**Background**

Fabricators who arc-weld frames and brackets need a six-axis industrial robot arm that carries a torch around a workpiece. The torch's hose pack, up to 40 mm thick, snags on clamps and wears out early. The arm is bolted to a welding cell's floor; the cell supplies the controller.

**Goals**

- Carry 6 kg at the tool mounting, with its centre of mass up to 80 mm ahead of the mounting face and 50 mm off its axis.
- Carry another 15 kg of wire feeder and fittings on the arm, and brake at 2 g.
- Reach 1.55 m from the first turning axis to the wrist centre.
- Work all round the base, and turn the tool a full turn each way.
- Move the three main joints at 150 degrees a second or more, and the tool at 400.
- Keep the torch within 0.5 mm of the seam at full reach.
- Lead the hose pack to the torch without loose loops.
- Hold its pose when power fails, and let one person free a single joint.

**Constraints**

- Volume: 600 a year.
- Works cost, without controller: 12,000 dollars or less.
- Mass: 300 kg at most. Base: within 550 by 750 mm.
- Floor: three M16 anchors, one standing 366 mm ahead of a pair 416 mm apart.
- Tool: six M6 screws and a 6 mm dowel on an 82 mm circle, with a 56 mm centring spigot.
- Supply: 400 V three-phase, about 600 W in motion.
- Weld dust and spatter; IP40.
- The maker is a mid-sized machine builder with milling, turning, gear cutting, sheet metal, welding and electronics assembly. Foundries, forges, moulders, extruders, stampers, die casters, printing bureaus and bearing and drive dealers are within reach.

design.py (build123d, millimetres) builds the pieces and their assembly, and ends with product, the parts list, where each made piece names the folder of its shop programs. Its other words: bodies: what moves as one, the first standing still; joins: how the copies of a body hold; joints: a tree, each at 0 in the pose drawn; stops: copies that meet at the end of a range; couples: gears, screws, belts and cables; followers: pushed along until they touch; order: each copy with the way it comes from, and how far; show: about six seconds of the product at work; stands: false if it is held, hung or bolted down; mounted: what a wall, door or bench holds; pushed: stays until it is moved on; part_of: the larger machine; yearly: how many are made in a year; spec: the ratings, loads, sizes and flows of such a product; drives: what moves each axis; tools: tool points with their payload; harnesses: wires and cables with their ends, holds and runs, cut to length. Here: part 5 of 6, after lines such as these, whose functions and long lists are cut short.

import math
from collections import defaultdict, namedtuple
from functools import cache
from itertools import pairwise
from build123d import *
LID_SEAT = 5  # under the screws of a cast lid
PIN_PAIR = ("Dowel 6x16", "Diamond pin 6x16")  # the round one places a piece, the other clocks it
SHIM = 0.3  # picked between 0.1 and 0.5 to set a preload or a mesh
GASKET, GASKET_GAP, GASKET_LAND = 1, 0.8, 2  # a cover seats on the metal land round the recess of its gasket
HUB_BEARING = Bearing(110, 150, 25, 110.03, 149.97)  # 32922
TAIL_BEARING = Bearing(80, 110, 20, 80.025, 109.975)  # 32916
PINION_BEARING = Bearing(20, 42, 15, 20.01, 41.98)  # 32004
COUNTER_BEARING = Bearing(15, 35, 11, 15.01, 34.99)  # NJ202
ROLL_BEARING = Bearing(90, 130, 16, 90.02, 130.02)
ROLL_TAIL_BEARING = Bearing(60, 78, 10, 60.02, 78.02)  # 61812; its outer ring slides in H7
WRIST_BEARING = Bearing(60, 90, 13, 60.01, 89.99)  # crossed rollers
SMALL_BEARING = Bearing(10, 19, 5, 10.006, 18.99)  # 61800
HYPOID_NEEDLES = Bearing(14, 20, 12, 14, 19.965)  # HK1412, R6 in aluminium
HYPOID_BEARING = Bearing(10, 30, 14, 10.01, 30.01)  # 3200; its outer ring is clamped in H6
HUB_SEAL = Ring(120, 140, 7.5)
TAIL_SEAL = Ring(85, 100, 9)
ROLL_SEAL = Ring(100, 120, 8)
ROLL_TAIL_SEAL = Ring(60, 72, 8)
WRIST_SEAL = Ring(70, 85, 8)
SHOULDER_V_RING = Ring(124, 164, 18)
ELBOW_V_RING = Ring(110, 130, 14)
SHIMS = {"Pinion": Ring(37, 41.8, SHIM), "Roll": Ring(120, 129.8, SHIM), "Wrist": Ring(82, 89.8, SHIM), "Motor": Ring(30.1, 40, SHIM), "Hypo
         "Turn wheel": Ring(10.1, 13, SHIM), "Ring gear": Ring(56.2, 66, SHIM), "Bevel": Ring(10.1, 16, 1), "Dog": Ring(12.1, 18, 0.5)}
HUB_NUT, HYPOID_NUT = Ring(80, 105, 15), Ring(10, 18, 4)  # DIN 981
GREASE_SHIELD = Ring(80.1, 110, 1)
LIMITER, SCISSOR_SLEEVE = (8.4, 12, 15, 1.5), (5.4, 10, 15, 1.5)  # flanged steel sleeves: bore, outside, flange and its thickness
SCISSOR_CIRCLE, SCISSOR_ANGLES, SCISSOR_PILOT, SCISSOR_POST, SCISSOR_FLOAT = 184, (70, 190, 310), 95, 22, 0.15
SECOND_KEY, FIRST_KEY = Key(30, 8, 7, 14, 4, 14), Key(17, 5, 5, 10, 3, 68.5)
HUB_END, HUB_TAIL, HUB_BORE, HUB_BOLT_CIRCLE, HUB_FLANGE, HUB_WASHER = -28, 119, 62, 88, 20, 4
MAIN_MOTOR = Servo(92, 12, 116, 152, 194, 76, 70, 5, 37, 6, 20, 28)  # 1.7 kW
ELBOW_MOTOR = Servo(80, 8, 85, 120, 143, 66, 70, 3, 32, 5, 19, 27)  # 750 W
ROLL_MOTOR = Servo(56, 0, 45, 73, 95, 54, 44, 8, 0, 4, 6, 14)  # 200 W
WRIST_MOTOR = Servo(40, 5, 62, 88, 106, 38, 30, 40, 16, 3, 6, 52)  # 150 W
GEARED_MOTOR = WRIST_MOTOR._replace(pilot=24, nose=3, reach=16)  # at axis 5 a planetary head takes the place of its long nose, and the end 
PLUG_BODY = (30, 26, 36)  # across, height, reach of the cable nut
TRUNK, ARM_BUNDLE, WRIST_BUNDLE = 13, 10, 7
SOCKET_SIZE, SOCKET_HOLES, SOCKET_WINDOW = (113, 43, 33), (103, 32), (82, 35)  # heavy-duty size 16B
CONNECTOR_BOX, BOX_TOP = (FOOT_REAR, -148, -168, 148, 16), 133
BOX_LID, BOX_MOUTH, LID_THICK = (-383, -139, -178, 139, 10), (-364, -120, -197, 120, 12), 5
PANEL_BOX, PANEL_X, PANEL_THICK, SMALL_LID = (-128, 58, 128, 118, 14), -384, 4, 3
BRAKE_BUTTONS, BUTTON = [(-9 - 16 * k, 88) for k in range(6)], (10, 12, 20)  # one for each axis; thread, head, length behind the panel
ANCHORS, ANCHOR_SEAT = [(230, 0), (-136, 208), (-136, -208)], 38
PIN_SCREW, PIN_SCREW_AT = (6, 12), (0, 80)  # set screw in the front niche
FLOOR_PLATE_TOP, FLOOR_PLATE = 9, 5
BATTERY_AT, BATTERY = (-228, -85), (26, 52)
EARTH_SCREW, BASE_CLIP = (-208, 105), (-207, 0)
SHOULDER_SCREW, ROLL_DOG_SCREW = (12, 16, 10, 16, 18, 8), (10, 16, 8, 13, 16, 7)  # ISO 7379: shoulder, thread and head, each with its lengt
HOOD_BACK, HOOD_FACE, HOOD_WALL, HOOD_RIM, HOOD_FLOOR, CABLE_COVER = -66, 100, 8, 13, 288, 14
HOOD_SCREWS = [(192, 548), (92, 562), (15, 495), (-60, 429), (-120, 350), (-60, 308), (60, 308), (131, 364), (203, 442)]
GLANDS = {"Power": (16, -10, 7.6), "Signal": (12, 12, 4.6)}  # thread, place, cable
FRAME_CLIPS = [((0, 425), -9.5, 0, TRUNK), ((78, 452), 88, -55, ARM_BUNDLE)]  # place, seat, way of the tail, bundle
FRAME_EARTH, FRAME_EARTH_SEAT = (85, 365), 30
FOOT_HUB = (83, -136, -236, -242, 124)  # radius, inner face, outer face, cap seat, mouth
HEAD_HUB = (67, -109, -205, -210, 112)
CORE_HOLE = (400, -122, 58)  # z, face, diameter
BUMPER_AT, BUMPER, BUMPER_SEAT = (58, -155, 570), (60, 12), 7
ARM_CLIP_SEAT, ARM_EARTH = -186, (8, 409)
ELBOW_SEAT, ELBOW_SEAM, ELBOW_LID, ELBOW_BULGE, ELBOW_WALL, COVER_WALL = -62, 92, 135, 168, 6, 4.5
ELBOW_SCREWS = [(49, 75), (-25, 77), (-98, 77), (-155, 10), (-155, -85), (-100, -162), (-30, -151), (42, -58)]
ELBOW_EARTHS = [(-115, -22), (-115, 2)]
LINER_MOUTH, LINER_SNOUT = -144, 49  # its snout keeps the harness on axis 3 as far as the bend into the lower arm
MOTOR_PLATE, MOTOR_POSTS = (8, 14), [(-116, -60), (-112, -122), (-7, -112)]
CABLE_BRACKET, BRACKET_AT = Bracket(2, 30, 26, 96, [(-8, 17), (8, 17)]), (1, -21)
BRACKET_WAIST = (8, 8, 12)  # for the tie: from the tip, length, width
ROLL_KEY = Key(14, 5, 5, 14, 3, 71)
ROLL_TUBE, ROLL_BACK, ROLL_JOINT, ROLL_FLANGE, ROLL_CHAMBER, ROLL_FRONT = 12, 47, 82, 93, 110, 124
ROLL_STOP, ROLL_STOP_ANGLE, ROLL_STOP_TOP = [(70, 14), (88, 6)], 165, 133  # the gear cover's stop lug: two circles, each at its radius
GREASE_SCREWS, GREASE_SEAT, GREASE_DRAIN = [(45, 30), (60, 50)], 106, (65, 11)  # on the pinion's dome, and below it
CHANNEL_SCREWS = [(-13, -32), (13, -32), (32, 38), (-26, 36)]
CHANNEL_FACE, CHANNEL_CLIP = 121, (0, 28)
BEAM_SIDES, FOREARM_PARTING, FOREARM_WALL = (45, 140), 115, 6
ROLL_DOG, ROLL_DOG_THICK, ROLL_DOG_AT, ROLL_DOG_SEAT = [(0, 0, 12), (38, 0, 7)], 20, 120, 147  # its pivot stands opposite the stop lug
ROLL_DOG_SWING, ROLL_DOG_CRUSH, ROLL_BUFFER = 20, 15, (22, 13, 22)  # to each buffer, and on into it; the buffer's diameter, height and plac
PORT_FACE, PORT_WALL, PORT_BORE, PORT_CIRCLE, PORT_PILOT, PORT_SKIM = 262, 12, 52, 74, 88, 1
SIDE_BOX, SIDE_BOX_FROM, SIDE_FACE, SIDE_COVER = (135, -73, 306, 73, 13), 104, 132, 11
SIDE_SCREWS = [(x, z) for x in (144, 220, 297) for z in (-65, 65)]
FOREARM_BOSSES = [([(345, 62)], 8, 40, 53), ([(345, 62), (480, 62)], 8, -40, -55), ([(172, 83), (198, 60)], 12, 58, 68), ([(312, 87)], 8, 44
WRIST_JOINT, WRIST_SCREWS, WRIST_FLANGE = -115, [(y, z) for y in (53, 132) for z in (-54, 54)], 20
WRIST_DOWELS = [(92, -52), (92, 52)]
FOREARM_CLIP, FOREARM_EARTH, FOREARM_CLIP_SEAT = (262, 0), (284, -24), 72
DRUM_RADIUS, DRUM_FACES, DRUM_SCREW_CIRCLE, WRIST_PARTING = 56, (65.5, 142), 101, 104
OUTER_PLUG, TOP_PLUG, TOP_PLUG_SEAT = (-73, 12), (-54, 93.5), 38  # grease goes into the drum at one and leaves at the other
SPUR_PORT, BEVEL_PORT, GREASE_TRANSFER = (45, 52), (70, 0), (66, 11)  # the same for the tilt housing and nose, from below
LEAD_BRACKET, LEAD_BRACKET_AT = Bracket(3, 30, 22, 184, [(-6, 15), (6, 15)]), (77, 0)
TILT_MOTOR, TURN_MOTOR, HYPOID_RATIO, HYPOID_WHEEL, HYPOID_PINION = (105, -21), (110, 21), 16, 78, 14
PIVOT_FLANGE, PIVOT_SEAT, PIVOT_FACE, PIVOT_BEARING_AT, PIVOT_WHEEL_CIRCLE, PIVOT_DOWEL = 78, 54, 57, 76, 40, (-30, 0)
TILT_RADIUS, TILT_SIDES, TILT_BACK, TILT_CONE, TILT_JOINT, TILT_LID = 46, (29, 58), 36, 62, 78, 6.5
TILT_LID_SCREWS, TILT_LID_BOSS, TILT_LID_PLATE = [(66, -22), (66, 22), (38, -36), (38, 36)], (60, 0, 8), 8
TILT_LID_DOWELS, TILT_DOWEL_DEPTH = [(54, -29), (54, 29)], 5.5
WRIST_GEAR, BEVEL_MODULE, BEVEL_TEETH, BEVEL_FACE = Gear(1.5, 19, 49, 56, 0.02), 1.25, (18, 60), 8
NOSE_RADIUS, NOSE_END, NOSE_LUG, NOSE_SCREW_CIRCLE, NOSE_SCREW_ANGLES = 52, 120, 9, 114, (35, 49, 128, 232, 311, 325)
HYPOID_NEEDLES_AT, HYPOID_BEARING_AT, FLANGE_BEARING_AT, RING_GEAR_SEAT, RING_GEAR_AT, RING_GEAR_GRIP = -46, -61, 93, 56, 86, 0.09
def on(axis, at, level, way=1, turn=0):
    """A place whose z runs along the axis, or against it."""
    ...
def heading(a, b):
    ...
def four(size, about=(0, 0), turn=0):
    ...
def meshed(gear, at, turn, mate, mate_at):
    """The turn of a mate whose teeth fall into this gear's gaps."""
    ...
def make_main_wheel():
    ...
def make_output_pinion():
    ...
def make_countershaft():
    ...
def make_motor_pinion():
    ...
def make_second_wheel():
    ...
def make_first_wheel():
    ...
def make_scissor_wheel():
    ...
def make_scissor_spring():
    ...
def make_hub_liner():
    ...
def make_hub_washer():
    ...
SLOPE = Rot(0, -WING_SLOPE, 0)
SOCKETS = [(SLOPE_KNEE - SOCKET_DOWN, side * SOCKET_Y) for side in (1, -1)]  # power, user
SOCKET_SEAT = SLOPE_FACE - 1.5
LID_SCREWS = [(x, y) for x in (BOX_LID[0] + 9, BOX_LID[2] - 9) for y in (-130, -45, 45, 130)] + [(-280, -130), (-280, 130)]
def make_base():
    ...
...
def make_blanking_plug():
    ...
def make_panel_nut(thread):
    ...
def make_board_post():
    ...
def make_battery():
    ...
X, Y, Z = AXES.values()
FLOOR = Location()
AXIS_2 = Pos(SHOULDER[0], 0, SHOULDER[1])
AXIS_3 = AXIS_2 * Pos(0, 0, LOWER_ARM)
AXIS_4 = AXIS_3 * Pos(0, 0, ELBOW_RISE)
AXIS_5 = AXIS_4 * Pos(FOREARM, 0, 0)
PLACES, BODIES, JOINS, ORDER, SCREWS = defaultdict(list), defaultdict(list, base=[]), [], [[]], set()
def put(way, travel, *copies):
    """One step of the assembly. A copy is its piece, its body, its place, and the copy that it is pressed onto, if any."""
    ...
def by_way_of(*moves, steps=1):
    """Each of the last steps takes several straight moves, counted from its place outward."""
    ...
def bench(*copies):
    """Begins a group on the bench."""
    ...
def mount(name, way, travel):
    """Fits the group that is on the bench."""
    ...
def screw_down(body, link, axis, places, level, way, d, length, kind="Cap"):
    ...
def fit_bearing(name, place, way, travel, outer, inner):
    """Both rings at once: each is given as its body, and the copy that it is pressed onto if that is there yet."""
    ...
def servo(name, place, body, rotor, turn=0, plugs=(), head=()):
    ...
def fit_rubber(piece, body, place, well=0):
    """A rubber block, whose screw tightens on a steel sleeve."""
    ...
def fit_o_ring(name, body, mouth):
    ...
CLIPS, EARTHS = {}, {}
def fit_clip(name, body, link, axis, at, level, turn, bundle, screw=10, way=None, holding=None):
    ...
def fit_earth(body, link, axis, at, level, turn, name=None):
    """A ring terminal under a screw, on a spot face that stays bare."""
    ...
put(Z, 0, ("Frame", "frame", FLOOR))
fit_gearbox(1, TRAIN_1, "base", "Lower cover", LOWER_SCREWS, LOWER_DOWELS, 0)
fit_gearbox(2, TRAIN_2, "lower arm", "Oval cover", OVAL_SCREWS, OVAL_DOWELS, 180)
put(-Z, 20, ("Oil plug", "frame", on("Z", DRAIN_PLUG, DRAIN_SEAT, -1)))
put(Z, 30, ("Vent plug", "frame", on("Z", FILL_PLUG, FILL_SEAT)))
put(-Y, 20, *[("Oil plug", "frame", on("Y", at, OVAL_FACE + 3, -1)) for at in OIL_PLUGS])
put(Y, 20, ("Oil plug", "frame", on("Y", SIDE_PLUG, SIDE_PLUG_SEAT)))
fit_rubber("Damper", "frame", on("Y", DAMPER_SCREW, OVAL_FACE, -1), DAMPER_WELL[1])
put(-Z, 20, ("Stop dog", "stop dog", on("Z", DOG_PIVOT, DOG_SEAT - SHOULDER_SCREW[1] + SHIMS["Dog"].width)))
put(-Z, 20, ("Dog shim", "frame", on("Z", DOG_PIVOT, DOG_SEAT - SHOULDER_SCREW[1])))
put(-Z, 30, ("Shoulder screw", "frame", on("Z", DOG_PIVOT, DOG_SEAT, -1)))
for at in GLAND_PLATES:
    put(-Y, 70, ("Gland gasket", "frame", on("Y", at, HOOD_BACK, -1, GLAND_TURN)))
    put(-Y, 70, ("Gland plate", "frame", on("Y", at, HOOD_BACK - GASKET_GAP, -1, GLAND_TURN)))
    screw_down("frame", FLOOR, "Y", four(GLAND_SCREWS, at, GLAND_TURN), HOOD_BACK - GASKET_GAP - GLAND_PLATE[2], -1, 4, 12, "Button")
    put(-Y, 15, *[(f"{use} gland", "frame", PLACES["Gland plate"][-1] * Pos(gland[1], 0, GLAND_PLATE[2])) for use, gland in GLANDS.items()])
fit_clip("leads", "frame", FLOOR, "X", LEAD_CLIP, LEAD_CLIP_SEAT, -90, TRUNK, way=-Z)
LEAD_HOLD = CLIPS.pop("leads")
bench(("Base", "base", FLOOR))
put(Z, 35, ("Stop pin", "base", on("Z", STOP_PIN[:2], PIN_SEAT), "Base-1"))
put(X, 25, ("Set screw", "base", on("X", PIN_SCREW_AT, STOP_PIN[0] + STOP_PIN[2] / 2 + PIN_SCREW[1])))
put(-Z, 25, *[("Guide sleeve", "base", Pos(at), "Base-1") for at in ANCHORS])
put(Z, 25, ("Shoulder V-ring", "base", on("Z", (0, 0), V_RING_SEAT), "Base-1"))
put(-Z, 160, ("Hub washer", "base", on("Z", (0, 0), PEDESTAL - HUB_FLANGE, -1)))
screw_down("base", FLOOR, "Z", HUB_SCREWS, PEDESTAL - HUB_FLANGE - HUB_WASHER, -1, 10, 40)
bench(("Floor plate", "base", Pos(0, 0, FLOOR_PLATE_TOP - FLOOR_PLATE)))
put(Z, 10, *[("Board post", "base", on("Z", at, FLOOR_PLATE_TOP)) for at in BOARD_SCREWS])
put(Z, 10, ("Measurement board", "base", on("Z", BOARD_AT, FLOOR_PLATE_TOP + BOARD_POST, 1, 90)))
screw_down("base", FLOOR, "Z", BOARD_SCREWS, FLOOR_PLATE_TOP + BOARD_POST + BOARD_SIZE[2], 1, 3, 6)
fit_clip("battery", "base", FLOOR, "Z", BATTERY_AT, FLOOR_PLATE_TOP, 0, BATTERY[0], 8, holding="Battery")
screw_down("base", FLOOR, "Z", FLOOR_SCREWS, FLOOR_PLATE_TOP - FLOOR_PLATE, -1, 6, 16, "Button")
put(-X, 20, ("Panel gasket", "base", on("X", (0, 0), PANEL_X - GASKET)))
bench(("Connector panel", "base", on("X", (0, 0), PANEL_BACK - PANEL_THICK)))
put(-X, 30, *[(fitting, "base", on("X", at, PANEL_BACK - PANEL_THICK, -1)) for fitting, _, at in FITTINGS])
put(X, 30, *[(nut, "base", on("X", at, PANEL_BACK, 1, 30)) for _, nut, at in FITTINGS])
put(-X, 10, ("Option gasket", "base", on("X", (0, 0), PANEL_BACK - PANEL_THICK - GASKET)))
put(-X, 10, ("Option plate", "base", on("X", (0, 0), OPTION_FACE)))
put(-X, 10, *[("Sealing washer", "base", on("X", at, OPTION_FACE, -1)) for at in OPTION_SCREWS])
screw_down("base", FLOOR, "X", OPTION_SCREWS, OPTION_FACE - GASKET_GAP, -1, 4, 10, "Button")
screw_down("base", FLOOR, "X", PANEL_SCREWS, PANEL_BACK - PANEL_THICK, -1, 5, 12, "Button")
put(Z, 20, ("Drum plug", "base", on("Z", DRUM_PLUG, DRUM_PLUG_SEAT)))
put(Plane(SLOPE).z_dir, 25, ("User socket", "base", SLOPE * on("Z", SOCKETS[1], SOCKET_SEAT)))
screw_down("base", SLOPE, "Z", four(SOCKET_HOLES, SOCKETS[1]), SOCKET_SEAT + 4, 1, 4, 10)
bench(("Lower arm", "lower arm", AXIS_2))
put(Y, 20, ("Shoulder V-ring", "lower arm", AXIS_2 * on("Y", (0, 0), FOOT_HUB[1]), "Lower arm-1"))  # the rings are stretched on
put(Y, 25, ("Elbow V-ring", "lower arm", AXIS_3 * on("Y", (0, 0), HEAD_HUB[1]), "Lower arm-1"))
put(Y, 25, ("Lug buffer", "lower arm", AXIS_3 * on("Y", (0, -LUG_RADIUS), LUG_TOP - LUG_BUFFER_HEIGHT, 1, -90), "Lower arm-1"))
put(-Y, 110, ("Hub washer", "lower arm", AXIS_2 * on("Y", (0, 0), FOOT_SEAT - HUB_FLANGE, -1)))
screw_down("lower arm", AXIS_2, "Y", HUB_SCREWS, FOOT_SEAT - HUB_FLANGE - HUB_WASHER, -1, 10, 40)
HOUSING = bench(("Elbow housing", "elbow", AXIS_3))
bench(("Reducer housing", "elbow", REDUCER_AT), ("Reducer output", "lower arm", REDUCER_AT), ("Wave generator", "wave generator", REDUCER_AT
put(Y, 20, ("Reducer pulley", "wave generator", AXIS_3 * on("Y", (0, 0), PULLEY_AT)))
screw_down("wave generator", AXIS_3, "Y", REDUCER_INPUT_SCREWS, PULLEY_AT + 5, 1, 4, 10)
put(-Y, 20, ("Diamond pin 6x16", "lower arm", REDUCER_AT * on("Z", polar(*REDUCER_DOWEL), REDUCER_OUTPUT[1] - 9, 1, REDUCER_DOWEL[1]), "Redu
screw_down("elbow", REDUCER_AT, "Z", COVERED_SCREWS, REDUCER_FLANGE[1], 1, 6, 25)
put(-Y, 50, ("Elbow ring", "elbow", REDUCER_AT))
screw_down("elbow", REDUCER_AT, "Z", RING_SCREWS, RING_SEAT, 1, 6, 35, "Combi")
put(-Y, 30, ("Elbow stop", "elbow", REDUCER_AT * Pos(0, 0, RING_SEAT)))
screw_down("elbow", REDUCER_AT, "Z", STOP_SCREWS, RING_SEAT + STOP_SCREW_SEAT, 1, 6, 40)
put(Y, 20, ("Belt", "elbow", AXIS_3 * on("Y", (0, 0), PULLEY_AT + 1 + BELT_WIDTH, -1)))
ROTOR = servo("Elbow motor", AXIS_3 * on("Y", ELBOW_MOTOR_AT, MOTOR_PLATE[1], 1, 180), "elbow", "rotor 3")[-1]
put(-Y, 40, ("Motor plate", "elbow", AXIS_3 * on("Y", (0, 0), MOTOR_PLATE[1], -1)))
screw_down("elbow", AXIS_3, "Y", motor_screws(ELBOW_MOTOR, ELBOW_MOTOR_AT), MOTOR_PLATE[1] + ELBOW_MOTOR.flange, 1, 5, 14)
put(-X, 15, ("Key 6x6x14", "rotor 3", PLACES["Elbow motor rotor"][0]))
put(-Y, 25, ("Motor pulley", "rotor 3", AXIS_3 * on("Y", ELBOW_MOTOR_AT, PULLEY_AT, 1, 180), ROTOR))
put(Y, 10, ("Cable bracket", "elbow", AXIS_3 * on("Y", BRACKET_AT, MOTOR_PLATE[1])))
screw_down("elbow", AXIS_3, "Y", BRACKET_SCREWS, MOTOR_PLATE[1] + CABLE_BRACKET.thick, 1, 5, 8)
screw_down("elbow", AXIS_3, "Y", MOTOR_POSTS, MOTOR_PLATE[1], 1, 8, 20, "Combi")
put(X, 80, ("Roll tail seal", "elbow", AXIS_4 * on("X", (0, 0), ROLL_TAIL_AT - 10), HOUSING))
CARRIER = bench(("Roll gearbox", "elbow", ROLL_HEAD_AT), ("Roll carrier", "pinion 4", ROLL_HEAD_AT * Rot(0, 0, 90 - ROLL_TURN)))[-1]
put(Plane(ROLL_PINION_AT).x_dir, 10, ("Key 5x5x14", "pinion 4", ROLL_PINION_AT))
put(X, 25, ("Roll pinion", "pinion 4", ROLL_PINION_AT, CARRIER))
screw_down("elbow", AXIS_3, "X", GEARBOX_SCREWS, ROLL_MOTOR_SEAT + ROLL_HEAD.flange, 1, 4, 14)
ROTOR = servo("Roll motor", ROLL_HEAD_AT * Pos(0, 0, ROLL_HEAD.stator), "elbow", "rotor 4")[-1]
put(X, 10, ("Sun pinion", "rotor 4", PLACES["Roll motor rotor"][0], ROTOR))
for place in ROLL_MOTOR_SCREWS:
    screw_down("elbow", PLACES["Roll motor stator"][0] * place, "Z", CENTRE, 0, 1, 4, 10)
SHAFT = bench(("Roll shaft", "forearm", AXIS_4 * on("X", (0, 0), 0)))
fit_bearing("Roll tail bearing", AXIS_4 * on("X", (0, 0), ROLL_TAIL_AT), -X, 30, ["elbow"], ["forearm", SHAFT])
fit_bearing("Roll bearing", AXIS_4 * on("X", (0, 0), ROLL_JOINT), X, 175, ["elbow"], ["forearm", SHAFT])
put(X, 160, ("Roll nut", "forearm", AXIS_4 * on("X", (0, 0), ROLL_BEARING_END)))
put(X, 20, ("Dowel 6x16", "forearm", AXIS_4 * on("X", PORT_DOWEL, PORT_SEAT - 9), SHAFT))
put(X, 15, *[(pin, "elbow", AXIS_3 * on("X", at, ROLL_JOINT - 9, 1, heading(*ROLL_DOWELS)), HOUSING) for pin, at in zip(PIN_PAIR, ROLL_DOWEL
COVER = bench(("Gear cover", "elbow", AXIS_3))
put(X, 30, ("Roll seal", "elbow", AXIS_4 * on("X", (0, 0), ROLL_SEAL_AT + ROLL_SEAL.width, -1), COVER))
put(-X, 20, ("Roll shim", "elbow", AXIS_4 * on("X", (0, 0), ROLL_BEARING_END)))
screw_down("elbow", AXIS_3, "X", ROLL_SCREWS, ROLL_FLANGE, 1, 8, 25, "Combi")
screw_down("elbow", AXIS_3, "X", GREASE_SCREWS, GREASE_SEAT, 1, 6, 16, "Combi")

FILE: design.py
screw_down("elbow", AXIS_3, "X", [GREASE_DRAIN], ROLL_FLANGE, 1, 6, 10)
screw_down("elbow", AXIS_3, "X", RIM_SCREWS, ROLL_FRONT, 1, 4, 8, "Button")
put(X, 140, ("Guide ring", "elbow", AXIS_4 * on("X", (0, 0), ROLL_FRONT), COVER))
mount("elbow", Y, 60)
put(-Y, 230, ("Cable liner", "lower arm", AXIS_3 * on("Y", (0, 0), 0)))
put(-Y, 110, ("Head washer", "lower arm", AXIS_3 * on("Y", (0, 0), LINER_AT, -1)))
ARM_JOINED = screw_down("lower arm", AXIS_2, "Y", HEAD_SCREWS, LINER_AT - HUB_WASHER, -1, 6, 30)[-1]

# The main and wrist harnesses are drawn in. The power wires are led out through the socket's window, and their contacts go into the insert outside the base
put(Plane(SLOPE).z_dir, 25, *[(piece, "base", SLOPE * on("Z", SOCKETS[0], SOCKET_SEAT)) for piece in ("Power socket", "Power insert")])
screw_down("base", SLOPE, "Z", four(SOCKET_HOLES, SOCKETS[0]), SOCKET_SEAT + 4, 1, 4, 10)

# Clips and earth screws close on the harnesses. Axis 1 is turned aside to reach those in the base
fit_clip("base", "base", FLOOR, "Z", BASE_CLIP, FLOOR_PLATE_TOP, 90, TRUNK, 8)
fit_earth("base", FLOOR, "Z", EARTH_SCREW, FLOOR_PLATE_TOP, 200)
by_way_of(Z * 50, -X * 100, Z * 150, steps=3)
for k, clip in enumerate(FRAME_CLIPS, 1):
    fit_clip(f"frame {k}", "frame", FLOOR, "Y", *clip)
fit_clip("lower arm", "lower arm", AXIS_2, "Y", ARM_CLIP, ARM_CLIP_SEAT, 0, ARM_BUNDLE)
fit_clip("channel", "elbow", AXIS_3, "X", CHANNEL_CLIP, ROLL_CHAMBER, 0, WRIST_BUNDLE)
fit_earth("frame", FLOOR, "Y", FRAME_EARTH, FRAME_EARTH_SEAT, 150)
fit_earth("lower arm", AXIS_2, "Y", ARM_EARTH, ARM_CLIP_SEAT, 90)
fit_earth("elbow", AXIS_3, "Y", ELBOW_EARTHS[0], MOTOR_PLATE[0], 0)
fit_earth("elbow", AXIS_3, "Y", ELBOW_EARTHS[1], MOTOR_PLATE[0], 0, "branch")
put(X, 10, ("Channel lid", "elbow", AXIS_3 * on("X", (0, 0), CHANNEL_FACE)))
screw_down("elbow", AXIS_3, "X", CHANNEL_SCREWS, CHANNEL_FACE + SMALL_LID, 1, 4, 10, "Button")

# The free end of the wrist harness is fed into the forearm, which is then drawn onto the end of the hollow shaft
bench(("Forearm", "forearm", AXIS_4))
put(-X, 15, *[("Roll buffer", "forearm", AXIS_4 * on("X", at, ROLL_DOG_SEAT, -1), "Forearm-1") for at in ROLL_BUFFERS])
put(-X, 15, ("Roll dog", "roll dog", AXIS_4 * on("X", ROLL_DOG_PIVOT, ROLL_DOG_SEAT - 0.1, -1, ROLL_STOP_ANGLE + ROLL_DOG_SWING)))
put(-X, 30, ("Roll dog screw", "forearm", AXIS_4 * on("X", ROLL_DOG_PIVOT, DOG_SCREW_SEAT, -1)))
screw_down("forearm", AXIS_4, "Z", FOREARM_BOSSES[3][0], FOREARM_BOSSES[3][3], 1, 6, 8, "Button")
mount("forearm", X, 140)
screw_down("forearm", AXIS_4, "X", PORT_SCREWS, PORT_FACE - PORT_SKIM, 1, 8, 25, "Combi")
put(X, 15, *[(pin, "forearm", AXIS_4 * on("X", at, BEAM_END - 9, 1, heading(*WRIST_DOWELS)), "Forearm-1") for pin, at in zip(PIN_PAIR, WRIST_DOWELS)])

# The wrist, with axes 5 and 6 and both their motors, is built on the bench
ON_AXIS_5, ON_AXIS_6 = AXIS_5 * on("Y", (0, 0), 0), AXIS_5 * on("X", (0, 0), 0)
IDLER_TURN = meshed(WRIST_GEAR, BEVEL_SHAFT, 0, WRIST_GEAR, IDLER)
HOUSING = bench(("Wrist housing", "forearm", AXIS_5))
put(-Y, 15, ("Wrist seal", "forearm", ON_AXIS_5 * Pos(0, 0, PIVOT_SEAL_AT - WRIST_SEAL.width), HOUSING))
RINGS = fit_bearing("Wrist bearing", ON_AXIS_5 * Pos(0, 0, PIVOT_BEARING_AT), Y, 75, ["forearm", HOUSING], ["wrist"])
put(Y, 60, ("Wrist shim", "forearm", ON_AXIS_5 * Pos(0, 0, PIVOT_END)))
put(-Y, 40, ("Pivot", "wrist", ON_AXIS_5, RINGS[1]))
put(-Y, 20, ("Dowel 6x16", "wrist", ON_AXIS_5 * on("Z", PIVOT_DOWEL, PIVOT_SEAT - 8), "Pivot-1"))
put(Y, 60, ("Tilt wheel shim", "wrist", ON_AXIS_5 * Pos(0, 0, PIVOT_END)))
put(Y, 60, ("Tilt wheel", "wrist", ON_AXIS_5))
screw_down("wrist", AXIS_5, "Y", PIVOT_WHEEL_SCREWS, TILT_WHEEL_WEB, 1, 4, 12)
for n, use, at, body, head in ((5, "Tilt", TILT_MOTOR, "pinion 5", {"gearhead": "forearm", "carrier": "pinion 5"}), (6, "Turn", TURN_MOTOR, "rotor 6", {})):
    place = AXIS_5 * on("X", at, WRIST_JOINT - SHIM, -1)
    put(-X, 80, ("Hypoid needle bearing", "forearm", AXIS_5 * on("X", at, HYPOID_NEEDLES_AT, -1), HOUSING))
    put(-X, 60, ("Hypoid shim", "forearm", AXIS_5 * on("X", at, HYPOID_BEARING_AT, -1)))
    SHAFT = bench((f"{use} pinion", body, place))
    fit_bearing("Hypoid bearing", AXIS_5 * on("X", at, HYPOID_BEARING_AT - SHIM, -1), -X, 25, ["forearm"], [body, SHAFT])
    put(-X, 15, ("Hypoid nut", body, AXIS_5 * on("X", at, HYPOID_BEARING_AT - SHIM - HYPOID_BEARING.width, -1)))
    mount(f"pinion {n}", -X, 110)
    put(-X, 10, ("Motor shim", "forearm", AXIS_5 * on("X", at, WRIST_JOINT, -1)))
    servo(f"{use} motor", place, "forearm", f"rotor {n}", head=head.items())
    mount(f"motor {n}", -X, 60)
    screw_down("forearm", AXIS_5, "X", motor_screws(WRIST_MOTOR, at), WRIST_JOINT - SHIM - WRIST_MOTOR.flange, -1, 3, 12)
put(-Y, 15, ("Shaft needle bearing", "wrist", ON_AXIS_5 * Pos(0, 0, PIVOT_FACE), "Pivot-1"))
SHAFT = put(-Y, 105, ("Centre shaft", "centre shaft", ON_AXIS_5 * Pos(0, 0, CENTRE_SHAFT_AT)))
put(-Y, 15, ("Wrist gear", "centre shaft", AXIS_5 * on("Y", (0, 0), 0, 1, meshed(WRIST_GEAR, IDLER, IDLER_TURN, WRIST_GEAR, (0, 0))), SHAFT))
put(Y, 35, ("Turn wheel", "centre shaft", ON_AXIS_5, SHAFT))
put(Y, 10, ("Turn wheel shim", "centre shaft", ON_AXIS_5 * Pos(0, 0, WRIST_COVER_TOP - SMALL_BEARING.width - SHIM)))
RINGS = fit_bearing("Small bearing", ON_AXIS_5 * Pos(0, 0, WRIST_COVER_TOP - SMALL_BEARING.width), Y, 10, ["forearm"], ["centre shaft", SHAFT])
fit_o_ring("Wrist", "forearm", ON_AXIS_5 * Pos(0, 0, DRUM_FACES[1]))
put(Y, 65, ("Wrist cover", "forearm", ON_AXIS_5, RINGS[0]))
screw_down("forearm", AXIS_5, "Y", DRUM_SCREWS, WRIST_COVER_TOP, 1, 4, 12, "Sunk")
screw_down("forearm", AXIS_5, "Y", [OUTER_PLUG], BEAM_SIDES[1] - 1, 1, 6, 8, "Button")
put(Z, 25, ("Grease plug", "forearm", AXIS_5 * on("Z", TOP_PLUG, TOP_PLUG_SEAT)))
put(-X, 10, ("Lead bracket", "forearm", AXIS_5 * on("X", LEAD_BRACKET_AT, WRIST_JOINT, -1, -90)))
screw_down("forearm", AXIS_5, "X", LEAD_BRACKET_SCREWS, WRIST_JOINT - LEAD_BRACKET.thick, -1, 5, 12)

HOUSING = bench(("Tilt housing", "wrist", AXIS_5))
put(Y, 25, ("Shaft needle bearing", "wrist", AXIS_5 * on("Y", BEVEL_SHAFT, WRIST_GEAR.low - 0.4, -1), HOUSING))
SHAFT = put(-Y, 0, ("Bevel pinion", "bevel pinion", AXIS_5 * on("Y", BEVEL_SHAFT, 0)))
by_way_of(-Y * 40, X * 60)
put(Y, 20, ("Wrist gear", "bevel pinion", PLACES["Bevel pinion"][0], SHAFT))
put(Y, 10, ("Bevel shim", "bevel pinion", AXIS_5 * on("Y", BEVEL_SHAFT, WRIST_GEAR.high)))
put(Y, 25, ("Idler pin", "wrist", AXIS_5 * on("Y", IDLER, GEAR_FLOOR - 9), HOUSING))
bench(("Idler gear", "idler", AXIS_5 * on("Y", IDLER, 0, 1, IDLER_TURN)))
put(Y, 10, ("Idler needle bearing", "idler", AXIS_5 * on("Y", IDLER, WRIST_GEAR.low - 0.5), "Idler gear-1"))
mount("idler", Y, 15)
RINGS = fit_bearing("Small bearing", AXIS_5 * on("Y", BEVEL_SHAFT, PIVOT_FACE), Y, 10, ["wrist"], ["bevel pinion", SHAFT])
put(Y, 10, *[("Dowel 4x12", "wrist", AXIS_5 * on("Y", at, TILT_SIDES[1] - TILT_DOWEL_DEPTH), HOUSING) for at in TILT_LID_DOWELS])
put(Y, 10, ("Tilt lid", "wrist", ON_AXIS_5 * Pos(0, 0, TILT_SIDES[1]), RINGS[0]))
screw_down("wrist", AXIS_5, "Y", TILT_LID_SCREWS, TILT_SIDES[1] + TILT_LID, 1, 4, 12, "Sunk")
put(-X, 10, ("Hose seal", "wrist", ON_AXIS_6 * Pos(0, 0, TILT_BACK + 1), HOUSING))
put(-Z, 15, *[("Grease plug", "wrist", AXIS_5 * on("Z", at, level, -1)) for at, level in ((SPUR_PORT, -TILT_RADIUS), (BEVEL_PORT, 0.5 - NOSE_RADIUS))])
mount("tilt housing", -Y, 40)
screw_down("wrist", AXIS_5, "Y", PIVOT_SCREWS, PIVOT_SCREW_SEAT, -1, 5, 25, "Combi")

bench(("Nose", "wrist", AXIS_5))
put(X, 15, ("Wrist seal", "wrist", AXIS_5 * on("X", (0, 0), NOSE_END - 1, -1), "Nose-1"))
RINGS = fit_bearing("Wrist bearing", ON_AXIS_6 * Pos(0, 0, FLANGE_BEARING_AT), -X, 35, ["wrist", "Nose-1"], ["flange"])
fit_o_ring("Wrist", "wrist", AXIS_5 * on("X", (0, 0), TILT_JOINT, -1))
put(X, 95, ("Tool flange", "flange", ON_AXIS_6, RINGS[1]))
put(-X, 65, ("Flange nut", "flange", AXIS_5 * on("X", (0, 0), FLANGE_BEARING_AT, -1)))
put(-X, 60, ("Ring gear shim", "flange", ON_AXIS_6 * Pos(0, 0, RING_GEAR_AT - SHIM)))
put(-X, 60, ("Ring gear", "flange", AXIS_5 * on("X", (0, 0), BEVEL_SHAFT[0], 1, 180 / BEVEL_TEETH[1]), "Tool flange-1"))
put(-X, 65, ("Wrist shim", "wrist", ON_AXIS_6 * Pos(0, 0, FLANGE_BEARING_AT - SHIM)))
mount("nose", X, 70)
screw_down("wrist", AXIS_5, "X", NOSE_SCREWS, TILT_JOINT + NOSE_LUG, 1, 5, 20, "Combi")
mount("wrist", X, LEAD_BRACKET.height + 10)  # the loop of axis 4 is pulled forward through the beam, so the motors are plugged and their leads tied while the wrist is held off
for pair, side in ((WRIST_SCREWS[::2], -Z), (WRIST_SCREWS[1::2], Z)):
    screw_down("forearm", AXIS_4, "X", pair, BEAM_END - WRIST_FLANGE, -1, 6, 35, "Combi")
    by_way_of(-X * 36, side * 50)

# The loop is drawn back through the side opening, and the harness is clipped there
fit_clip("forearm", "forearm", AXIS_4, "Y", FOREARM_CLIP, FOREARM_CLIP_SEAT, 90, WRIST_BUNDLE)
fit_earth("forearm", AXIS_4, "Y", FOREARM_EARTH, FOREARM_CLIP_SEAT, 0)

# The covers close over the harnesses
for seal, cover, body, link, level, screws in (("Side gasket", "Side cover", "forearm", AXIS_4, SIDE_FACE, SIDE_SCREWS), ("Elbow gasket", "Elbow cover", "elbow", AXIS_3, ELBOW_SEAM, ELBOW_SCREWS),
                                               ("Frame gasket", "Cable cover", "frame", FLOOR, HOOD_FACE, HOOD_SCREWS)):
    put(Y, 80, (seal, body, link * on("Y", (0, 0), level + GASKET, -1)))
    put(Y, 80, (cover, body, link * Pos(0, level, 0)))
    screw_down(body, link, "Y", screws, level + LID_SEAT, 1, 6, 16, "Combi")
put(Z, 10, ("Box gasket", "base", Pos(0, 0, BOX_TOP - GASKET_GAP)))
put(Z, 10, ("Box lid", "base", Pos(0, 0, BOX_TOP)))
by_way_of(Z * 3, -X * 240, steps=2)
for side in (1, -1):  # axis 1 is turned aside to reach those under the frame
    screw_down("base", FLOOR, "Z", [at for at in LID_SCREWS if side * at[1] > 0], BOX_TOP + LID_THICK, 1, 6, 16, "Button")
put(-Y, 15, ("Shoulder cap", "lower arm", AXIS_2 * on("Y", (0, 0), FOOT_HUB[3], -1), "Lower arm-1"), ("Elbow cap", "lower arm", AXIS_3 * on("Y", (0, 0), HEAD_HUB[3], -1), "Lower arm-1"))
put(Y, 15, ("Core cap", "lower arm", AXIS_2 * on("Y", (0, CORE_HOLE[0]), CORE_HOLE[1]), "Lower arm-1"))
fit_rubber("Bumper", "lower arm", AXIS_2 * on("X", BUMPER_AT[1:], BUMPER_AT[0]))
put(Z, 100, *[("Anchor washer", "base", on("Z", at, ANCHOR_SEAT)) for at in ANCHORS])
put(Z, 100, *[("Anchor bolt", "base", on("Z", at, ANCHOR_SEAT + 3)) for at in ANCHORS])


# ======== Wiring
# Supply: the cabinet's six servo drivers give 400 V three-phase through the power socket, 3.5 A to motors 1 and 2 (10 A peak), 1.7 A to motor 3 and 0.6 A to each of the others.
# Brakes: 24 V, 0.7 A at most each, from the cabinet's brake outputs, on two cores of each motor's power lead. Each passes the change-over button of its own axis, sunk behind the option plate.
# While held, a button feeds that one brake from the release supply, 24 V, which no stop switches off and which a portable unit can give as well.
# Feedback: 24 V, 0.2 A and a serial link through the signal socket to the measurement board, which reads each resolver and thermistor on four twisted pairs. The 3.6 V battery keeps it counting turns.
# Each screen has a drain wire, which passes every plug on a pin of its own and is earthed through the board's posts.
# Protection: the cabinet fuses each rail and limits each motor's current. Every motor has its earth core, and 2.5 mm2 bonds the power socket's leading earth contact to each link as far as the forearm.
# Joints: fine wires and 3 mm torsion cables, good for 660 degrees a metre, lie loose in a braid. They are clamped with each axis in the middle of its range:
# axis 1 twists them 180 degrees in 0.38 m, axis 2 by 120 in 0.21 m, and axis 3 by 159 in 0.246 m, counting only what lies along each axis.
# Stop: the cabinet's two stop channels drop the drive contactors and the brake relay.
POWER_PLUG, SIGNAL_PLUG, SIGNAL_COUPLER, BUTTON_PLUG = "Micro-Fit 2x3", "JST GH 9", "Micro-Fit 2x5", "Micro-Fit 1x3"
SIGNAL_CABLE, EARTH_WIRE = {"kind": "9x0.05 screened robot cable, PTFE, four twisted pairs and drain", "d": 3}, "2.5 mm2 PTFE green-yellow"
RELEASE_PIN, EARTH_PIN = 37, 41  # the insert's earth contact counts after its 40 pins
POWER_CORES = {"U": "black", "V": "brown", "W": "grey", "PE": "green-yellow", "BRAKE": "red", "BRAKE_0V": "blue"}
SIGNAL_COLOURS = ("white", "brown", "green", "yellow", "grey", "pink", "blue", "red", "black")
LINK_NETS = ("+24V", "GND", "TX+", "TX-", "RX+", "RX-", "SCREEN")
MOTOR_LEADS = {1: (20, 3.5, 0.7), 2: (20, 3.5, 0.7), 3: (22, 1.7, 0.5), 4: (24, 0.6, 0.3), 5: (24, 0.6, 0.3), 6: (24, 0.6, 0.3)}  # AWG, amps of a phase and of the brake

def signal_nets(n):
    return f"EXC{n}_P", f"EXC{n}_N", f"SIN{n}_P", f"SIN{n}_N", f"COS{n}_P", f"COS{n}_N", f"PTC{n}", "GND", "SCREEN"


def power_cores(n):
    _, phase, brake = MOTOR_LEADS[n]
    return [[net if net == "PE" else f"M{n}_{net}", str(pin), str(pin), colour, amps] for pin, ((net, colour), amps) in enumerate(zip(POWER_CORES.items(), (phase, phase, phase, 0, brake, brake)), 1)]


def signal_cores(nets):
    return [[net, str(pin), str(pin), colour, 0.05] for pin, (net, colour) in enumerate(zip(nets, SIGNAL_COLOURS), 1)]


def power_wires(n, *ends):
    """Each end is a plug, and the number of motors that come before this one in it."""
    return [[net, *(f"{plug}.{6 * before + int(pin)}" for plug, before in ends), f"AWG{MOTOR_LEADS[n][0]} PTFE 600 V {colour}", amps] for net, pin, _, colour, amps in power_cores(n)]


def by_button(n, wire):
    """A brake's feed comes to its button's rest contact, and leaves by the common one."""
    net, source, load, *size = wire
    return [[f"{net}_FEED", source, f"button {n}.1", *size], [net, f"button {n}.2", load, *size]] if net.endswith("BRAKE") else [wire]


def signal_cable(n, *ends):
    nets = signal_nets(n)
    cores = [[net, *(str(len(nets) * before + int(pin)) for _, before in ends), colour, amps] for net, pin, _, colour, amps in signal_cores(nets)]
    return {**SIGNAL_CABLE, "from": ends[0][0], "to": ends[1][0], "cores": cores}


def far_end(use, n):
    return (f"{use} {n}", 0) if n < 5 else (f"wrist {use}", n - 5)


def wire_end(by, place, **more):
    return {"by": by, "at": list(place.position), "out": list(Plane(place).z_dir), "row": list(Plane(place).x_dir), **more}


def led(link, *points):
    return [list((link * Pos(at)).position) for at in points]


def tied(*via):
    return {"via": list(via), "cover": "ties"}


def braided(*via):
    return {"via": list(via), "cover": "braid"}


def breakout(link, at, along):
    return {"at": led(link, at)[0], "along": list(along)}


def tie_point(piece, bracket, bundle):
    return Pos((PLACES[piece][0] * Pos(0, -bundle / 2, bracket.height - BRACKET_WAIST[0])).position)


ELBOW_TIE, MOTOR_TIE = tie_point("Cable bracket", CABLE_BRACKET, ARM_BUNDLE), tie_point("Lead bracket", LEAD_BRACKET, WRIST_BUNDLE)
WRIST_CLIPS = {name: CLIPS.pop(name) for name in ("channel", "forearm")}
WRIST_EARTHS = {name: EARTHS.pop(name) for name in ("branch earth", "forearm earth")}
MAIN = {
    "name": "Main", "after": ARM_JOINED,
    "ends": {"power": wire_end(f"heavy-duty {EARTH_PIN}", PLACES["Power insert"][0] * on("Z", (0, 0), -INSERT_DEPTH, -1), on="Power socket-1", drawn="Power insert-1", amps=10, fitted_in_place=True),
             "link": wire_end("solder", PLACES["Signal socket"][0] * on("Z", (0, 0), -16, -1), on="Signal socket-1", pitch=2),
             **{f"button {n}": wire_end(BUTTON_PLUG, place * on("Z", (0, 0), -BUTTON[2], -1, 90), on=f"Brake button-{n}", keyed="numbered sleeve") for n, place in enumerate(PLACES["Brake button"], 1)},
             **{f"J{n}": {"board": "Measurement board-1", "ref": f"J{n}", "keyed": "numbered sleeve"} for n in range(1, 8)}, **EARTHS},
    "holds": {**CLIPS, "elbow": {"tie": "Cable bracket-1", **breakout(ELBOW_TIE, (0, 0, 0), Y)},
              "base fork": breakout(Pos(CLIPS["base"]["at"]), (-28, 0, 4), (0.96, 0, -0.28)), "button fork": breakout(FLOOR, (-300, -49, 88), -X),
              "frame fork": breakout(Pos(CLIPS["frame 1"]["at"]), (0, 0, 20), Z), "elbow fork": breakout(ELBOW_TIE, (0, 7, 0), Y)},
    "runs": [tied("power", 310, [-270, 190, 40], [-262, 135, 55], [-285, 60, 55], "base fork"), ["base fork", 150, [-255, 30, 45], [-245, 85, 30], "base earth"],
             tied("base fork", 110, [-262, -25, 55], "button fork"), *(["button fork", length, f"button {n}"] for n, length in enumerate((80, 70, 65, 65, 70, 80), 1)),
             ["link", 145, [-300, 80, 85], "J7"], *([f"J{n}", length, "base fork"] for n, length in enumerate((150, 140, 135, 135, 140, 150), 1)),
             ["base fork", 28.5, "base"], braided("base", 585, [-35, 0, 45], [0, 0, 140], [0, 0, 320], "frame 1"), ["frame 1", 20, "frame fork", 140, "frame 2"], ["frame fork", 120, "frame earth"],
             braided("frame 2", 750, *led(AXIS_2, (0, 50, 0), (0, -170, -8), (0, -216, 50), (-5, -200, 220)), "lower arm"),
             braided("lower arm", 572, *led(AXIS_3, (-5, -182, -150), (0, -184, -50), (0, LINER_MOUTH, -5), (0, 0, -5)), "elbow"), ["elbow", 7, "elbow fork"],
             ["elbow fork", 135, *led(AXIS_3, (-22, 124, -8), (-50, 70, -15)), "power 3"], ["elbow fork", 115, *led(AXIS_3, (-20, 127, -10)), "signal 3"],
             ["elbow fork", 105, *led(AXIS_3, (-12, 126, 5)), "power 4"], ["elbow fork", 140, *led(AXIS_3, (-30, 127, 5)), "signal 4"],
             ["elbow fork", 95, *led(AXIS_3, (12, 127, -43)), "wrist power"], ["elbow fork", 95, *led(AXIS_3, (0, 127, -43)), "wrist signal"],
             ["elbow fork", 185, *led(AXIS_3, (-30, 124, -15), (-80, 50, -12)), "elbow earth"], ["lower arm", 90, *led(AXIS_2, (-3, -170, 440), (10, -178, 450)), "lower arm earth"]],
    "wires": [*(["PE", *pair, EARTH_WIRE] for pair in pairwise([f"power.{EARTH_PIN}", *(f"{name}.1" for name in EARTHS)])),
              *(["RELEASE_24V", *pair, "AWG22 orange", 1.4] for pair in pairwise([f"power.{RELEASE_PIN}", *(f"button {n}.3" for n in MOTOR_LEADS)])),
              *(part for n in MOTOR_LEADS for wire in power_wires(n, ("power", n - 1), far_end("power", n)) for part in by_button(n, wire))],
    "cables": [{"kind": "7x0.14 screened cable, three twisted pairs and drain", "from": "link", "to": "J7", "cores": signal_cores(LINK_NETS)},
               *(signal_cable(n, (f"J{n}", 0), far_end("signal", n)) for n in MOTOR_LEADS)]}

# The wrist's harness parts from the main one under the elbow cover, which frees the belt and the forearm. It is laid while the channel is open and the forearm is off
WRIST_HARNESS = {
    "name": "Wrist", "after": ARM_JOINED, "ends": WRIST_EARTHS,
    "holds": {**WRIST_CLIPS, "passage": breakout(AXIS_3, (58, 17, -14), (0.8, -0.6, 0)), "wrist fork": breakout(AXIS_4, (310, 80, 0), X),
              "motors": {"tie": "Lead bracket-1", "after": "@wrist", **breakout(MOTOR_TIE, (0, 0, 0), X)}, "motor fork": breakout(MOTOR_TIE, (7, 0, 0), X)},
    "runs": [["power", 115, *led(AXIS_3, (24, 42, -48)), "passage"], ["signal", 125, *led(AXIS_3, (8, 44, -52), (32, 32, -24)), "passage"], ["branch earth", 175, "passage"],
             ["passage", 92, *led(AXIS_3, (90, 0, -14)), "channel"], braided("channel", 400, *led(AXIS_4, (115, -2, -58), (130, -8, -43), (175, 25, -42), (205, 75, -30), (240, 82, -5)), "forearm"),
             ["forearm", 48, "wrist fork"], ["wrist fork", 50, "forearm earth"],
             braided("wrist fork", 96, "motors"), ["motors", 7, "motor fork"], *(["motor fork", *lead] for lead in ((75, "power 5"), (70, "signal 5"), (70, "power 6"), (80, "signal 6")))],
    "wires": [["PE", "branch earth.1", "forearm earth.1", EARTH_WIRE], *(wire for n in (5, 6) for wire in power_wires(n, ("power", n - 5), (f"power {n}", 0)))],
    "cables": [signal_cable(n, ("signal", n - 5), (f"signal {n}", 0)) for n in (5, 6)]}
for use, coupler, at in (("power", "Micro-Fit 2x6", (20, -74)), ("signal", "Micro-Fit 2x9", (0, -74))):
    MAIN["ends"][f"wrist {use}"] = wire_end(coupler, AXIS_3 * on("Y", at, 80, 1, 90), mates=f"Wrist.{use}", body="elbow")
    WRIST_HARNESS["ends"][use] = wire_end(coupler, AXIS_3 * on("Y", at, 80, -1, 90), mates=f"Main.wrist {use}", body="elbow")
for n, name, servo_size in ((3, "Elbow", ELBOW_MOTOR), (4, "Roll", ROLL_MOTOR), (5, "Tilt", GEARED_MOTOR), (6, "Turn", WRIST_MOTOR)):
    for (use, (part, socket)), plug in zip(motor_sockets(servo_size).items(), (POWER_PLUG, SIGNAL_PLUG)):
        (MAIN if n < 5 else WRIST_HARNESS)["ends"][f"{use} {n}"] = wire_end(plug, PLACES[f"{name} motor stator"][0] * socket, on=f"{name} motor {part}-1", keyed="numbered sleeve")
HARNESSES = [MAIN, WRIST_HARNESS, {"name": "Battery", "after": "Battery-1",
                    "ends": {"cell": wire_end("lead", PLACES["Battery"][0] * Pos(0, 0, BATTERY[1] / 2), on="Battery-1", pitch=2), "J8": {"board": "Measurement board-1", "ref": "J8"}},
                    "runs": [["cell", 125, [-242, -128, 35], [-258, -95, 50], "J8"]], "wires": [["VBAT", "cell.1", "J8.1", "AWG26 red", 0.01], ["GND", "cell.2", "J8.2", "AWG26 black", 0.01]]}]


# Motors 1 and 2 have leads of their own, which pass the glands and meet the main harness under the frame's cover
def motor_leads(name, n, uses, runs, **holds):
    harness = {"name": name, "after": "Signal gland-2", "ends": {}, "holds": holds, "runs": runs, "cables": []}
    for use in uses:
        gland, power = PLACES[f"{use.title()} gland"][n - 1], use == "power"
        coupler, plug = POWER_PLUG if power else SIGNAL_COUPLER, 2 * n - power
        harness["ends"][f"inner {use}"] = wire_end(coupler, gland * on("Z", (0, 0), -60), mates=f"Main.{use} {n}", body="frame", fitted_in_place=True)
        harness["ends"][use] = wire_end("M23 6" if power else "M23 12", PLACES["Main motor plug"][plug - 1] * on("X", (0, PLUG_BODY[1] / 2 + 1), PLUG_BODY[2]),
                                        on=f"Main motor {motor_sockets(MAIN_MOTOR)[use][0]}-{n}", drawn=f"Main motor plug-{plug}")
        holds[f"{use} gland"] = {"by": f"{use.title()} gland-{n}", **breakout(gland, (0, 0, GLAND_HEIGHT / 2), -Y)}
        runs.append([f"inner {use}", 64, f"{use} gland"])
        harness["cables"].append({"kind": "6x0.75 robot cable 600 V, white" if power else "9x0.08 screened robot cable, four twisted pairs and drain, white", "d": GLANDS[use.title()][2], "from": f"inner {use}", "to": use,
                                  "cores": power_cores(n) if power else signal_cores(signal_nets(n))})
        MAIN["ends"][f"{use} {n}"] = wire_end(coupler, gland * on("Z", (0, 0), -60, -1), mates=f"{name}.inner {use}", body="frame", keyed="numbered sleeve")
        via = ["frame fork", (205, 225)[power] + 30 * n, [10, 35, 470], *led(gland, (0, 0, -125)), f"{use} {n}"]
        MAIN["runs"].append(tied(*via) if power else via)
    return harness


HARNESSES += [
    motor_leads("Motor 1 power", 1, ["power"], [["power gland", 290, [-110, -128, 390], [-142, -80, 405], [-144, 20, 398], "power"]]),
    motor_leads("Motor 1 signal", 1, ["signal"], [["signal gland", 325, [-95, -135, 410], [-130, -80, 450], [-138, 20, 470], "signal"]]),
    motor_leads("Motor 2", 2, ["power", "signal"],
                [["power gland", 412, [-32, -138, 295], [40, -172, 238], [130, -125, 208], "meeting"], ["signal gland", 388, [-15, -134, 305], [50, -166, 248], [132, -118, 218], "meeting"],
                 ["meeting", 22, "clip", 22, "parting"], ["parting", 180, [168, 75, 228], [160, 98, 290], "power"], ["parting", 250, [171, 120, 222], [160, 176, 290], "signal"]],
                meeting=breakout(Pos(LEAD_HOLD["at"]), (0, -22, 0), Y), parting=breakout(Pos(LEAD_HOLD["at"]), (0, 22, 0), Y), clip=LEAD_HOLD)]


def copies(piece, shape):
    return [place * shape for place in PLACES[piece]]


if __name__ == "__main__":
    assembly = Compound(children=[
        *copies("Frame", make_frame()),  # Frame
        *copies("Tail seal", make_lip_seal(TAIL_SEAL)),  # Tail seal
        *copies("Tail bearing cup", make_cup(TAIL_BEARING)),  # Tail bearing cup
        *copies("Pinion bearing cup", make_cup(PINION_BEARING)),  # Pinion bearing cup
        *copies("Counter bearing outer ring", make_roller_outer_ring(COUNTER_BEARING)),  # Counter bearing outer ring
        *copies("Dowel 8x24", make_dowel(8, 24)),  # Dowel 8x24
        *copies("Diamond pin 8x24", make_diamond_pin(8, 24, 12)),  # Diamond pin 8x24
        *copies("Countershaft", make_countershaft()),  # Countershaft
        *copies("Key 5x5x10", make_key(FIRST_KEY)),  # Key 5x5x10
        *copies("First wheel", make_first_wheel()),  # First wheel
        *copies("Counter bearing inner ring", make_roller_inner_ring(COUNTER_BEARING)),  # Counter bearing inner ring
        *copies("Output pinion", make_output_pinion()),  # Output pinion
        *copies("Key 8x7x14", make_key(SECOND_KEY)),  # Key 8x7x14
        *copies("Pinion bearing cone", make_cone(PINION_BEARING)),  # Pinion bearing cone
        *copies("Main wheel", make_main_wheel()),  # Main wheel
        *copies("Dowel 6x16", make_dowel(6, 16)),  # Dowel 6x16
        *copies("Diamond pin 6x16", make_diamond_pin(6, 16, 9)),  # Diamond pin 6x16
        *copies("Hub liner", make_hub_liner()),  # Hub liner
        *copies("Flanged sleeve 22", make_limiter(SCISSOR_POST, *SCISSOR_SLEEVE)),  # Flanged sleeve 22
        *copies("Scissor spring", make_scissor_spring()),  # Scissor spring
        *copies("Scissor wheel", make_scissor_wheel()),  # Scissor wheel
        *copies("Sunk screw M5x35", make_screw("Sunk", 5, 35)),  # Sunk screw M5x35
        *copies("Nut M5", make_nut(5, 8, 4.7)),  # Nut M5
        *copies("Second wheel", make_second_wheel()),  # Second wheel
        *copies("Lower cover", make_lower_cover()),  # Lower cover
        *copies("Hub seal", make_lip_seal(HUB_SEAL)),  # Hub seal
        *copies("Hub bearing cup", make_cup(HUB_BEARING)),  # Hub bearing cup
        *copies("Pinion shim", make_shim(SHIMS["Pinion"])),  # Pinion shim
        *copies("Combi screw M10x25", make_screw("Combi", 10, 25)),  # Combi screw M10x25
        *copies("Hub bearing cone", make_cone(HUB_BEARING)),  # Hub bearing cone
        *copies("Tail bearing cone", make_cone(TAIL_BEARING)),  # Tail bearing cone
        *copies("Grease shield", make_shim(GREASE_SHIELD)),  # Grease shield
        *copies("Hub nut", make_lock_nut(HUB_NUT)),  # Hub nut
        *copies("Motor O-ring", make_o_ring(MAIN_MOTOR.pilot + 1)),  # Motor O-ring

        *copies("Main motor stator", make_stator(MAIN_MOTOR)),  # Main motor stator
        *copies("Main motor brake", make_brake(MAIN_MOTOR)),  # Main motor brake
        *copies("Main motor resolver", make_resolver(MAIN_MOTOR)),  # Main motor resolver
        *copies("Main motor plug", make_motor_plug()),  # Main motor plug
        *copies("Main motor rotor", make_rotor(MAIN_MOTOR)),  # Main motor rotor
        *copies("Motor pinion", make_motor_pinion()),  # Motor pinion
        *copies("Cap screw M6x25", make_screw("Cap", 6, 25)),  # Cap screw M6x25
        *copies("Oval cover", make_oval_cover()),  # Oval cover
        *copies("Oil plug", make_screw_plug()),  # Oil plug
        *copies("Vent plug", make_vent_plug()),  # Vent plug
        *copies("Drum plug", make_blanking_plug()),  # Drum plug
        *copies("Damper", make_damper()),  # Damper
        *copies("Flanged sleeve 7", make_limiter(BUMPER_SEAT, *LIMITER)),  # Flanged sleeve 7
        *copies("Button screw M8x20", make_screw("Button", 8, 20)),  # Button screw M8x20
        *copies("Stop dog", make_stop_dog()),  # Stop dog
        *copies("Dog shim", make_shim(SHIMS["Dog"])),  # Dog shim
        *copies("Shoulder screw", make_shoulder_screw(*SHOULDER_SCREW)),  # Shoulder screw
        *copies("Gland gasket", make_gland_gasket()),  # Gland gasket
        *copies("Gland plate", make_gland_plate()),  # Gland plate
        *copies("Button screw M4x12", make_screw("Button", 4, 12)),  # Button screw M4x12
        *copies("Power gland", make_gland(*GLANDS["Power"])),  # Power gland
        *copies("Signal gland", make_gland(*GLANDS["Signal"])),  # Signal gland
        *copies("P-clip 13", make_p_clip(TRUNK)),  # P-clip 13
        *copies("Cap screw M5x10", make_screw("Cap", 5, 10)),  # Cap screw M5x10
        *copies("Base", make_base()),  # Base
        *copies("Stop pin", make_stop_pin()),  # Stop pin
        *copies("Set screw", make_set_screw(*PIN_SCREW)),  # Set screw
        *copies("Guide sleeve", make_guide_sleeve()),  # Guide sleeve
        *copies("Shoulder V-ring", make_v_ring(SHOULDER_V_RING)),  # Shoulder V-ring
        *copies("Hub washer", make_hub_washer()),  # Hub washer
        *copies("Cap screw M10x40", make_screw("Cap", 10, 40)),  # Cap screw M10x40
        *copies("Floor plate", make_floor_plate()),  # Floor plate
        *copies("Board post", make_board_post()),  # Board post
        *copies("Measurement board", make_measurement_board()),  # Measurement board
        *copies("Cap screw M3x6", make_screw("Cap", 3, 6)),  # Cap screw M3x6
        *copies("P-clip 26", make_p_clip(BATTERY[0])),  # P-clip 26
        *copies("Battery", make_battery()),  # Battery
        *copies("Cap screw M5x8", make_screw("Cap", 5, 8)),  # Cap screw M5x8
        *copies("Button screw M6x16", make_screw("Button", 6, 16)),  # Button screw M6x16
        *copies("Panel gasket", make_panel_gasket()),  # Panel gasket
        *copies("Connector panel", make_connector_panel()),  # Connector panel
        *copies("Signal socket", make_signal_socket()),  # Signal socket
        *copies("Blanking plug", make_blanking_plug()),  # Blanking plug
        *copies("Brake button", make_brake_button()),  # Brake button
        *copies("Socket nut", make_panel_nut(20)),  # Socket nut
        *copies("Plug nut", make_panel_nut(16)),  # Plug nut
        *copies("Button nut", make_panel_nut(BUTTON[0])),  # Button nut
        *copies("Option gasket", make_option_gasket()),  # Option gasket
        *copies("Option plate", make_option_plate()),  # Option plate
        *copies("Sealing washer", make_sealing_washer()),  # Sealing washer
        *copies("Button screw M4x10", make_screw("Button", 4, 10)),  # Button screw M4x10
        *copies("Button screw M5x12", make_screw("Button", 5, 12)),  # Button screw M5x12
        *copies("Power socket", make_heavy_socket()),  # Power socket
        *copies("Power insert", make_power_insert()),  # Power insert
        *copies("User socket", make_heavy_socket()),  # User socket
        *copies("Cap screw M4x10", make_screw("Cap", 4, 10)),  # Cap screw M4x10
        *copies("Lower arm", make_lower_arm()),  # Lower arm
        *copies("Elbow V-ring", make_v_ring(ELBOW_V_RING)),  # Elbow V-ring
        *copies("Lug buffer", make_lug_buffer()),  # Lug buffer
        *copies("Elbow housing", make_elbow_housing()),  # Elbow housing
        *copies("Reducer housing", make_reducer_housing()),  # Reducer housing
        *copies("Reducer output", make_reducer_output()),  # Reducer output
        *copies("Wave generator", make_wave_generator()),  # Wave generator
        *copies("Reducer pulley", make_reducer_pulley()),  # Reducer pulley
        *copies("Elbow ring", make_elbow_ring()),  # Elbow ring
        *copies("Combi screw M6x35", make_screw("Combi", 6, 35)),  # Combi screw M6x35
        *copies("Elbow stop", make_elbow_stop()),  # Elbow stop
        *copies("Cap screw M6x40", make_screw("Cap", 6, 40)),  # Cap screw M6x40
        *copies("Belt", make_belt()),  # Belt
        *copies("Elbow motor stator", make_stator(ELBOW_MOTOR)),  # Elbow motor stator
        *copies("Elbow motor brake", make_brake(ELBOW_MOTOR)),  # Elbow motor brake
        *copies("Elbow motor resolver", make_resolver(ELBOW_MOTOR)),  # Elbow motor resolver
        *copies("Elbow motor rotor", make_rotor(ELBOW_MOTOR)),  # Elbow motor rotor
        *copies("Motor plate", make_motor_plate()),  # Motor plate
        *copies("Cap screw M5x14", make_screw("Cap", 5, 14)),  # Cap screw M5x14
        *copies("Key 6x6x14", make_key(ELBOW_KEY)),  # Key 6x6x14
        *copies("Motor pulley", make_motor_pulley()),  # Motor pulley
        *copies("Cable bracket", make_cable_bracket()),  # Cable bracket
        *copies("Combi screw M8x20", make_screw("Combi", 8, 20)),  # Combi screw M8x20
        *copies("Roll tail seal", make_lip_seal(ROLL_TAIL_SEAL)),  # Roll tail seal
        *copies("Roll gearbox", make_roll_gearbox()),  # Roll gearbox
        *copies("Roll carrier", make_roll_carrier()),  # Roll carrier
        *copies("Key 5x5x14", make_key(ROLL_KEY)),  # Key 5x5x14
        *copies("Roll pinion", make_roll_pinion()),  # Roll pinion
        *copies("Cap screw M4x14", make_screw("Cap", 4, 14)),  # Cap screw M4x14
        *copies("Cap screw M4x12", make_screw("Cap", 4, 12)),  # Cap screw M4x12
        *copies("Roll motor stator", make_stator(ROLL_MOTOR)),  # Roll motor stator
        *copies("Roll motor brake", make_brake(ROLL_MOTOR)),  # Roll motor brake
        *copies("Roll motor resolver", make_resolver(ROLL_MOTOR)),  # Roll motor resolver
        *copies("Roll motor rotor", make_rotor(ROLL_MOTOR)),  # Roll motor rotor
        *copies("Sun pinion", make_sun_pinion()),  # Sun pinion
        *copies("Roll shaft", make_roll_shaft()),  # Roll shaft
        *copies("Roll tail bearing outer ring", make_outer_ring(ROLL_TAIL_BEARING)),  # Roll tail bearing outer ring
        *copies("Roll tail bearing inner ring", make_inner_ring(ROLL_TAIL_BEARING)),  # Roll tail bearing inner ring
        *copies("Roll bearing outer ring", make_outer_ring(ROLL_BEARING)),  # Roll bearing outer ring
        *copies("Roll bearing inner ring", make_inner_ring(ROLL_BEARING)),  # Roll bearing inner ring
        *copies("Roll nut", make_roll_nut()),  # Roll nut
        *copies("Cap screw M6x10", make_screw("Cap", 6, 10)),  # Cap screw M6x10
        *copies("Gear cover", make_gear_cover()),  # Gear cover
        *copies("Roll seal", make_lip_seal(ROLL_SEAL)),  # Roll seal
        *copies("Roll shim", make_shim(SHIMS["Roll"])),  # Roll shim
        *copies("Combi screw M8x25", make_screw("Combi", 8, 25)),  # Combi screw M8x25
        *copies("Combi screw M6x16", make_screw("Combi", 6, 16)),  # Combi screw M6x16
        *copies("Button screw M4x8", make_screw("Button", 4, 8)),  # Button screw M4x8
        *copies("Guide ring", make_guide_ring()),  # Guide ring
        *copies("Cable liner", make_cable_liner()),  # Cable liner
        *copies("Head washer", make_head_washer()),  # Head washer
        *copies("Cap screw M6x30", make_screw("Cap", 6, 30)),  # Cap screw M6x30
        *copies("Cap screw M5x6", make_screw("Cap", 5, 6)),  # Cap screw M5x6
        *copies("P-clip 10", make_p_clip(ARM_BUNDLE)),  # P-clip 10
        *copies("P-clip 7", make_p_clip(WRIST_BUNDLE)),  # P-clip 7
        *copies("Channel lid", make_channel_lid()),  # Channel lid
        *copies("Forearm", make_forearm()),  # Forearm
        *copies("Roll buffer", make_roll_buffer()),  # Roll buffer
        *copies("Roll dog", make_roll_dog()),  # Roll dog
        *copies("Roll dog screw", make_shoulder_screw(*ROLL_DOG_SCREW)),  # Roll dog screw
        *copies("Button screw M6x8", make_screw("Button", 6, 8)),  # Button screw M6x8
        *copies("Wrist housing", make_wrist_housing()),  # Wrist housing
        *copies("Wrist seal", make_lip_seal(WRIST_SEAL)),  # Wrist seal
        *copies("Wrist bearing outer ring", make_outer_ring(WRIST_BEARING)),  # Wrist bearing outer ring
        *copies("Wrist bearing inner ring", make_inner_ring(WRIST_BEARING)),  # Wrist bearing inner ring
        *copies("Wrist shim", make_shim(SHIMS["Wrist"])),  # Wrist shim
        *copies("Pivot", make_pivot()),  # Pivot
        *copies("Tilt wheel shim", make_tilt_wheel_shim()),  # Tilt wheel shim
        *copies("Tilt wheel", make_tilt_wheel()),  # Tilt wheel
        *copies("Hypoid needle bearing", make_needle_bearing(HYPOID_NEEDLES)),  # Hypoid needle bearing
        *copies("Hypoid shim", make_shim(SHIMS["Hypoid"])),  # Hypoid shim
        *copies("Motor shim", make_shim(SHIMS["Motor"])),  # Motor shim
        *copies("Tilt motor stator", make_stator(GEARED_MOTOR)),  # Tilt motor stator
        *copies("Tilt motor brake", make_brake(GEARED_MOTOR)),  # Tilt motor brake
        *copies("Tilt motor resolver", make_resolver(GEARED_MOTOR)),  # Tilt motor resolver
        *copies("Tilt motor rotor", make_rotor(GEARED_MOTOR)),  # Tilt motor rotor
        *copies("Tilt motor gearhead", make_tilt_gearhead()),  # Tilt motor gearhead
        *copies("Tilt motor carrier", make_tilt_carrier()),  # Tilt motor carrier
        *copies("Tilt pinion", make_hypoid_pinion()),  # Tilt pinion
        *copies("Hypoid bearing outer ring", make_outer_ring(HYPOID_BEARING)),  # Hypoid bearing outer ring
        *copies("Hypoid bearing inner ring", make_inner_ring(HYPOID_BEARING)),  # Hypoid bearing inner ring
        *copies("Hypoid nut", make_lock_nut(HYPOID_NUT)),  # Hypoid nut
        *copies("Cap screw M3x12", make_screw("Cap", 3, 12)),  # Cap screw M3x12
        *copies("Turn motor stator", make_stator(WRIST_MOTOR)),  # Turn motor stator
        *copies("Turn motor brake", make_brake(WRIST_MOTOR)),  # Turn motor brake
        *copies("Turn motor resolver", make_resolver(WRIST_MOTOR)),  # Turn motor resolver
        *copies("Turn motor rotor", make_rotor(WRIST_MOTOR)),  # Turn motor rotor
        *copies("Turn pinion", make_hypoid_pinion()),  # Turn pinion
